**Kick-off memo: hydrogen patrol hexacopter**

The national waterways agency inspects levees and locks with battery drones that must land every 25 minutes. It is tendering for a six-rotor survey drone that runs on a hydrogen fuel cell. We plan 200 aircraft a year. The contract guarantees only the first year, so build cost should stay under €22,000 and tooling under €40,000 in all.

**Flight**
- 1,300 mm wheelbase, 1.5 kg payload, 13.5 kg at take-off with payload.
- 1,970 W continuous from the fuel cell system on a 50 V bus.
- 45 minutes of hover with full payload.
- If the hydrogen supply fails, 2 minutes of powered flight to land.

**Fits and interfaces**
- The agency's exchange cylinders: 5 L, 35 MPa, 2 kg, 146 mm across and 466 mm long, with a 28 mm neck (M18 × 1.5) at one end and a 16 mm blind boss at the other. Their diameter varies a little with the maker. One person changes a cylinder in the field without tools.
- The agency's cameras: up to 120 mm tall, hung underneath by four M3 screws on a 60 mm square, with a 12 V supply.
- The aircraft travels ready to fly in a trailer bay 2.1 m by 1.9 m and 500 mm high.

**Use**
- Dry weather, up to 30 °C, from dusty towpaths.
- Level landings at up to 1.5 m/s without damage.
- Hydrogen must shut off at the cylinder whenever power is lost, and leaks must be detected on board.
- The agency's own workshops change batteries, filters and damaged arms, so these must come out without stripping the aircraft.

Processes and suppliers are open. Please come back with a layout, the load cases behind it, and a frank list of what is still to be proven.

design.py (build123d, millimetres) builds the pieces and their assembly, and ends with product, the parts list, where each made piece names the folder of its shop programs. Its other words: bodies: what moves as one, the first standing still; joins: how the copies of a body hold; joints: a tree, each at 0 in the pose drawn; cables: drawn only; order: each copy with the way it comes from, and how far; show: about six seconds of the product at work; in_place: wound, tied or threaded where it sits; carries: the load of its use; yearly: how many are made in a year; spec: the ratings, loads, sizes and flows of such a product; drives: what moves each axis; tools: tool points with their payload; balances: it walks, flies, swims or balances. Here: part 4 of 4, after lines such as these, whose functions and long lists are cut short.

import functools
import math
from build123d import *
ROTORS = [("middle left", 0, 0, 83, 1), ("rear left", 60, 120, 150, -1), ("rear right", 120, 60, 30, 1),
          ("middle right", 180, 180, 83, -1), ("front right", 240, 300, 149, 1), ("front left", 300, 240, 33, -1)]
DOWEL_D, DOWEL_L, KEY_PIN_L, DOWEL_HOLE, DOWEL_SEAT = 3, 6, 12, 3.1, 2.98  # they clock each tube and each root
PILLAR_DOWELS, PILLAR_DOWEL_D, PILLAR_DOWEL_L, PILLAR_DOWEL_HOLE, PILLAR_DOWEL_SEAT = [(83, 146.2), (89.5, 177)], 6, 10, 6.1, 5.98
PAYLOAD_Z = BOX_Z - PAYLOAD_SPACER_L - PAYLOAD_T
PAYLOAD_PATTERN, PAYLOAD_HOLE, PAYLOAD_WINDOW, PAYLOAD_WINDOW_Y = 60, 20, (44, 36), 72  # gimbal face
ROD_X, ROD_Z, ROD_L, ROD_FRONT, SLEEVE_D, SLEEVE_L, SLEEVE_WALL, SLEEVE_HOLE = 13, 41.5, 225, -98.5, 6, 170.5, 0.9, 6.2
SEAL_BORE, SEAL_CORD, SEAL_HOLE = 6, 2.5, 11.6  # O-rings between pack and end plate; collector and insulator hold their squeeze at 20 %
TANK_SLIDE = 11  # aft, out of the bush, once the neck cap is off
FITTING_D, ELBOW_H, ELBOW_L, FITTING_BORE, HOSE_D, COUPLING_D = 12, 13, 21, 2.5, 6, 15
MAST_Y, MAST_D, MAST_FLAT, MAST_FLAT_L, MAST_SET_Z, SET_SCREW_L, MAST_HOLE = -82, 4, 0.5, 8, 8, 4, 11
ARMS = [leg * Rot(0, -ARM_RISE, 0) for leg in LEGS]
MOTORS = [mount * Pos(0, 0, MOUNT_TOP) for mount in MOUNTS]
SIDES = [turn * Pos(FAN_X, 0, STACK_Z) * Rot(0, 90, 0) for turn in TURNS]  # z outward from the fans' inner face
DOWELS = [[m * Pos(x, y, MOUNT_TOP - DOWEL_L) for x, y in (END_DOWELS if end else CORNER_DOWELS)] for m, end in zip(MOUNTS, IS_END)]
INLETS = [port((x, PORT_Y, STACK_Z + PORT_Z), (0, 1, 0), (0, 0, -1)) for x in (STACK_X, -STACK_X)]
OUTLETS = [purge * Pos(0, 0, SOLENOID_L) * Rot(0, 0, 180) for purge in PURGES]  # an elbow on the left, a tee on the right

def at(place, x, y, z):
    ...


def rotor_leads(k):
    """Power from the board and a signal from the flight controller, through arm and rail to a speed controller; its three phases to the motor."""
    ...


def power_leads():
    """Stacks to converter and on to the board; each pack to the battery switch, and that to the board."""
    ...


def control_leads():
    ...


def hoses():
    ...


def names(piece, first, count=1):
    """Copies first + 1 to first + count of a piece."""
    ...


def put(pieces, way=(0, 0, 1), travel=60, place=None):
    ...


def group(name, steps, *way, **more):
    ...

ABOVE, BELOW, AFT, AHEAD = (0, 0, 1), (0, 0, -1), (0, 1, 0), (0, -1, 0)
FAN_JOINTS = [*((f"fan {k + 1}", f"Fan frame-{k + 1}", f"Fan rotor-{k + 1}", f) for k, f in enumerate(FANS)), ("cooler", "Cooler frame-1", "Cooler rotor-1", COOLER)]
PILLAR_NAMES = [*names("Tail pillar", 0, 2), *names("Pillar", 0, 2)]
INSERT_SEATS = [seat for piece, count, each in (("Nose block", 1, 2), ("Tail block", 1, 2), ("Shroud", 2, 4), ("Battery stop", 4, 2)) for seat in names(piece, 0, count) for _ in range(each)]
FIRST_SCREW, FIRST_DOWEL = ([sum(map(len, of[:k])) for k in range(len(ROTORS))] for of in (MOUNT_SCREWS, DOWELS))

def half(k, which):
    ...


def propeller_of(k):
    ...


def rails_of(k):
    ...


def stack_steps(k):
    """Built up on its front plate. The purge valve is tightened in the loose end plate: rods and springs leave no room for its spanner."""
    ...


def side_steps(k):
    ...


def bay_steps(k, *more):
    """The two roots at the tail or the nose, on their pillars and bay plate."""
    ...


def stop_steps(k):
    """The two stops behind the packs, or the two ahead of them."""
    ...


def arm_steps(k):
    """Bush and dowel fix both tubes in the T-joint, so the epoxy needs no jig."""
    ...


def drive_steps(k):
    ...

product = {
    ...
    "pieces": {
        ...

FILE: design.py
        **{name: {"bought": size} for name, size in {
            "Tie rod": f"ROD M4x{ROD_L}", "Rod nut": "ISO10511 M4", "Terminal screw": "ISO4762 M4x8", "Terminal nut": "ISO10511 M4", "Motor screw": "ISO7380 M3x8",
            "Propeller screw": "ISO7380 M3x14", "Mount screw": "ISO4762 M3x20", "Dowel": f"ISO2338 {DOWEL_D}x{DOWEL_L}", "Leg screw": "ISO7380 M4x10",
            "Pinch screw": "ISO4762 M3x16", "Root screw": "ISO7380 M4x40", "Clinch nut": "CLINCH M3", "Spar screw": "ISO7380 M4x8", "Deck screw": "ISO7380 M3x8",
            "Floor screw": "ISO7380 M3x6", "Fan screw": "ISO7380 M3x30", "Payload screw": "ISO7380 M3x8", "Seat screw": "ISO7380 M4x10", "Guide screw": "ISO4762 M3x6",
            "Stop screw": "ISO7380 M3x6", "Insert": "INSERT M3x4", "Shell screw": "ISO4762 M3x6", "Board screw": "ISO7380 M3x5", "Filter screw": "ISO7380 M3x8",
            "Port seal": f"ORING {SEAL_BORE}x{SEAL_CORD}", "Controller screw": "ISO7380 M3x6", "Cooler screw": "ISO7380 M3x25", "Switch screw": "ISO7380 M3x6",
            "Set screw": f"ISO4026 M3x{SET_SCREW_L}", "Foot screw": "ISO7380 M3x10", "Arm dowel": f"ISO2338 {DOWEL_D}x{DOWEL_L}",
            "Root dowel": f"ISO2338 {DOWEL_D}x{DOWEL_L}", "Key pin": f"ISO2338 {DOWEL_D}x{KEY_PIN_L}", "Pillar dowel": f"ISO2338 {PILLAR_DOWEL_D}x{PILLAR_DOWEL_L}",
            "Post screw": "ISO7380 M4x40"}.items()},
    },
    "bodies": {
        "frame": [],
        **{f"rotor {r[0]}": [f"Motor bell-{k + 1}", propeller_of(k), f"Propeller washer-{k + 1}", *names("Propeller screw", 2 * k, 2)] for k, r in enumerate(ROTORS)},
        **{name: [rotor] for name, _, rotor, _ in FAN_JOINTS},
    },
    "joins": [
        *([f"{tube}-{k}", f"T-joint-{k}", "glue"] for k in range(1, 5) for tube in ("Arm tube", "Rail tube")),
        *([f"Arm tube-{k}", f"Arm root-{k}", "clamp"] for k in range(1, 5)),
        *([rail, half(k, which), "clamp"] for k in range(6) for rail in rails_of(k) for which in ("top", "bottom")),
        *([dowel, half(k, "top"), "press"] for k in range(6) for dowel in names("Dowel", FIRST_DOWEL[k], len(DOWELS[k]))),
        *([f"Speed controller-{k + 1}", half(k, "bottom"), "glue"] for k in range(6)),
        *([f"Phase sleeve-{k + 1}", half(k, "top"), "glue"] for k in range(6)),
        *([f"{pin}-{k}", f"{seat}-{k}", "press"] for k in range(1, 5) for pin, seat in (("Lead bush", "T-joint"), ("Arm dowel", "T-joint"), ("Root dowel", "Arm root"), ("Key pin", "Arm root"))),
        *([dowel, PILLAR_NAMES[k // 2 % 4], "press"] for k, dowel in enumerate(names("Pillar dowel", 0, 16))),
        *([nut, "Cell tray-1" if k < 6 else "Deck-1", "press"] for k, nut in enumerate(names("Clinch nut", 0, 8))),
        *([f"Stack liner-{k}", other, "glue"] for k in range(1, 5) for other in ("Cell tray-1" if k < 3 else "Deck-1", f"Stack pad-{k}")),  # both are self-adhesive
        *([f"{piece}-{k + 1}", f"Rail tube-{k // 2 + 1}", "glue"] for k in range(8) for piece in ("Rail cap", "Rail sleeve")),
        *([ring, "Cell tray-1", "snap"] for ring in names("Grommet", 0, 6)),
        *([ring, "Deck-1", "snap"] for ring in names("Deck grommet", 0, 3)),
        *([f"Insert-{k + 1}", seat, "press"] for k, seat in enumerate(INSERT_SEATS)),  # knurled and melted in
        ["Nose block-1", "Shell-1", "glue"], ["Tail block-1", "Shell-1", "glue"],
        *([mat, "Filter frame-1", "glue"] for mat in names("Air filter", 0, 2)),
        ["Saddle pad-1", "Saddle-1", "glue"], ["Boss bush-1", "Keeper-1", "press"], ["Cylinder-1", "Neck post-1", "clamp"], ["Cylinder-1", "Neck cap-1", "clamp"],
        ["Flight controller-1", "Controller pad-1", "glue"], ["Leak sensor-2", "Neck cap-1", "glue"],
        *([unit, "Deck-1", "glue"] for unit in ("Controller pad-1", "Radio-1", "Leak sensor-1", *names("Lead clip", 0, 4))),  # by double-sided tape
        *([f"Battery strap-{k + 1}", other, "tie"] for k in range(4) for other in (f"Battery-{k // 2 + 1}", "Payload plate-1")),  # hook and loop
    ],
    "joints": [
        *({"name": r[0], "type": "hinge", "on": "frame", "moves": f"rotor {r[0]}", "at": list(m.position), "axis": [0, 0, 1]} for r, m in zip(ROTORS, MOTORS)),
        *({"name": name, "type": "hinge", "on": "frame", "moves": name, "at": list(f.position), "axis": [round(v) for v in f.z_axis.direction]} for name, _, _, f in FAN_JOINTS),
    ],
    # 130 KV gives 0.073 N m/A: 11 A steady, 19 A peak in the windings; 4,300 rpm at full thrust
    "drives": [
        *({"joint": r[0], "by": [f"Motor stator-{k + 1}", f"Motor bell-{k + 1}"], "rated": 0.8, "peak": 1.4, "speed": 25800} for k, r in enumerate(ROTORS)),
        *({"joint": name, "by": [frame, rotor], "rated": 0.01, "peak": 0.014, "speed": 66000} for name, frame, rotor, _ in FAN_JOINTS[:-1]),
        {"joint": "cooler", "by": ["Cooler frame-1", "Cooler rotor-1"], "rated": 0.0015, "peak": 0.002, "speed": 25200},
    ],
    "tools": [{"on": "Payload plate-1", "at": [0, 0, PAYLOAD_Z], "payload_kg": 1.5}],
    "balances": True,
    "carries": [{"on": ["Payload plate-1"], "newtons": 15}],
    # Stack rails: each stack gives 56 V 19 A (85 V unloaded, shut in the tray) by two 2.5 mm2 leads to its own fused input of the cell controller.
    # Bus: 50 V. Of the stacks' 2,140 W, 1,970 W (39 A) are left after converter, fans and solenoids; hover with payload takes 1,780 W (36 A), full thrust 90 A for seconds.
    # Converter and battery switch each feed the power board by a pair of 6 mm2 leads, soldered through the board and plugged into the unit by 6 mm bullets (120 A), plus male and minus female.
    # Battery: two 6S packs, each with its XT90 and its balance and thermistor lead; the battery switch joins them in series behind a 100 A fuse, and charges them at 3 A at most.
    # Each rotor: a 20 A fuse and an XT30 on the board, two 1.5 mm2 leads (15 A) and a throttle pair from the flight controller, plugged into a 30 A speed controller in its mount.
    # That end has single plugs, 4.8 across and 20 long (3.5 mm bullets, plus male and minus female): a draw wire takes them through arm, bush and rail one by one.
    # 12 V from the cell controller: four stack fans (1.5 A each), its own fan, the cylinder's shut-off and two purge valves. It reads two thermistors, both pressures and two leak sensors,
    # and talks to battery switch and flight controller by CAN. A leak alarm, or a fall of the line's pressure in the test before each start, keeps the cylinder shut.
    # From the power board: 5 V 2 A for the flight controller, and through it radio and antenna; 12 V 2 A by a lead to the payload plate.
    # On and off: Button-1, held for two seconds, wakes the battery switch and the cell controller; the cylinder's own valve shuts without power, ahead of coupling and hoses.
    # Stop: Button-2 opens the battery switch, stops the converter and shuts the cylinder; it is open at rest, so a broken lead stops nothing in flight.
    # The rotors are armed and killed by radio, with the crew clear.
    "cables": [*(c for k in range(len(ROTORS)) for c in rotor_leads(k)), *power_leads(), *control_leads(), *hoses()],
    "order": [
        put("Cell tray-1"), put(names("Clinch nut", 0, 6), BELOW, 8), put(names("Grommet", 0, 4), AFT, 20), put(names("Grommet", 4, 2), AHEAD, 20),
        put(names("Payload spacer", 0, 4), BELOW), put(names("Payload screw", 0, 4), ABOVE, 100), put(names("Stack liner", 0, 2), ABOVE, 110), put(names("Stack pad", 0, 2), ABOVE, 110),
        *group("left stack", stack_steps(0), ABOVE, 110), *group("right stack", stack_steps(1), ABOVE, 110), put([*names("Floor screw", 0, 4), *names("Guide screw", 0, 2)], BELOW),
        *(step for k, side in enumerate(SIDES) for step in group(f"shroud {k + 1}", [put(f"Shroud-{k + 1}"), put(names("Insert", 4 + 4 * k, 4), ABOVE, 10, side)], ABOVE, 110)),
        *group("deck", [
            put("Deck-1"), put([*names("Clinch nut", 6, 2), *names("Stack liner", 2, 2), "Leak sensor-1"], BELOW), put(names("Stack pad", 2, 2), BELOW), put(names("Deck grommet", 0, 3)), put("Saddle-1"),
            put(names("Seat screw", 0, 2), BELOW), put(["Saddle pad-1", "Controller pad-1", "Radio-1", *names("Lead clip", 0, 4)]), put("Flight controller-1")]),
        put([*names("Deck screw", 0, 10), *names("Guide screw", 2, 2)]),
        *bay_steps(0), *bay_steps(1, put("Battery switch-1", BELOW), put(names("Switch screw", 0, 4))), *side_steps(0), *side_steps(1),
        put("Neck post-1"), *group("keeper", [put("Keeper-1"), put("Boss bush-1", AFT, 20)]), put(names("Post screw", 0, 4), BELOW),
        put("Mast-1"), put("Set screw-1", (-1, 0, 0), 10),
        *(step for k in range(len(ARMS)) for step in arm_steps(k)),
        *(step for k in range(len(ROTORS)) for step in drive_steps(k)),
        # both boards slide in between the pillars, and come out again with the arms in place
        put("Cell controller-1", AFT, 220), put(names("Controller screw", 0, 4), BELOW),
        *({"put": pieces, "path": [[0, 0, -5], [0, 150, -5]]} for pieces in (["Cooler frame-1", "Cooler rotor-1"], ["Fan guard-1"])), put(names("Cooler screw", 0, 4), BELOW),
        *group("board", [put("Power board-1"), put(names("Board spacer", 0, 4), BELOW), put(names("Board screw", 0, 4))], AHEAD, 150), put(names("Board screw", 4, 4), BELOW),
        put(["Branch fitting-1", "Aerial-1"], BELOW), put(["Branch nut-1", "Aerial nut-1"], ABOVE, 12),
        put("Payload plate-1", BELOW), put(names("Payload screw", 4, 4), BELOW), *stop_steps(0),
        *group("shell", [put("Shell-1"), *(step for k, block in enumerate(("Nose block", "Tail block"))
                                           for step in group(block.lower(), [put(f"{block}-1"), put(names("Insert", 2 * k, 2), BELOW, 10)], BELOW))], ABOVE, 220),
        put(names("Shell screw", 0, 4), BELOW), put("Antenna-1"), put("Set screw-2", (-1, 0, 0), 10),
        # packs, filter and cylinder go in last; the packs come out once their front stops are off, the filter once the cylinder is out
        put(names("Battery", 0, 2), AHEAD, 200), {"put": names("Battery strap", 0, 4), "in_place": "wound"}, *stop_steps(1),
        *group("filter", [put("Filter frame-1"), put("Air filter-1", (1, 0, 0), 20), put("Air filter-2", (-1, 0, 0), 20)], ABOVE, 230), put(names("Filter screw", 0, 2)),
        {"group": "cylinder", "steps": [put("Cylinder-1"), put("Cylinder valve-1", AFT, 30), put("Quick coupling-1", (1, 0, 0), 20)]},
        {"put": ["@cylinder"], "path": [[0, TANK_SLIDE, 0], [0, TANK_SLIDE, 180]]}, *group("neck cap", [put("Neck cap-1"), put("Leak sensor-2")]), put(names("Cap screw", 0, 2)),
        put([propeller_of(k) for k in range(6)]), put(names("Propeller washer", 0, 6)), put(names("Propeller screw", 0, 12)),
    ],
    "show": [{"move": {**{r[0]: r[4] * rotor for r in ROTORS}, **{name: -fan for name, *_ in FAN_JOINTS}}, "seconds": seconds, "steady": True}
             for rotor, fan, seconds in ((180, 720, 1), (900, 1800, 1.5), (3960, 5400, 3.5))],
    "spec": {"grams": 12000, "volts": 50, "watts": 1970, "mates": [["Payload plate-1", f"holes {PAYLOAD_PATTERN}"]],
             "flows": [{"of": "hydrogen", "bar": 0.6, "bore": 2, "in": list(at(inlet, ELBOW_L - 3, 0, ELBOW_H)), "out": list(at(outlet, ELBOW_L - 3, 0, ELBOW_H))}
                       for inlet, outlet in zip(INLETS, OUTLETS)]},
}
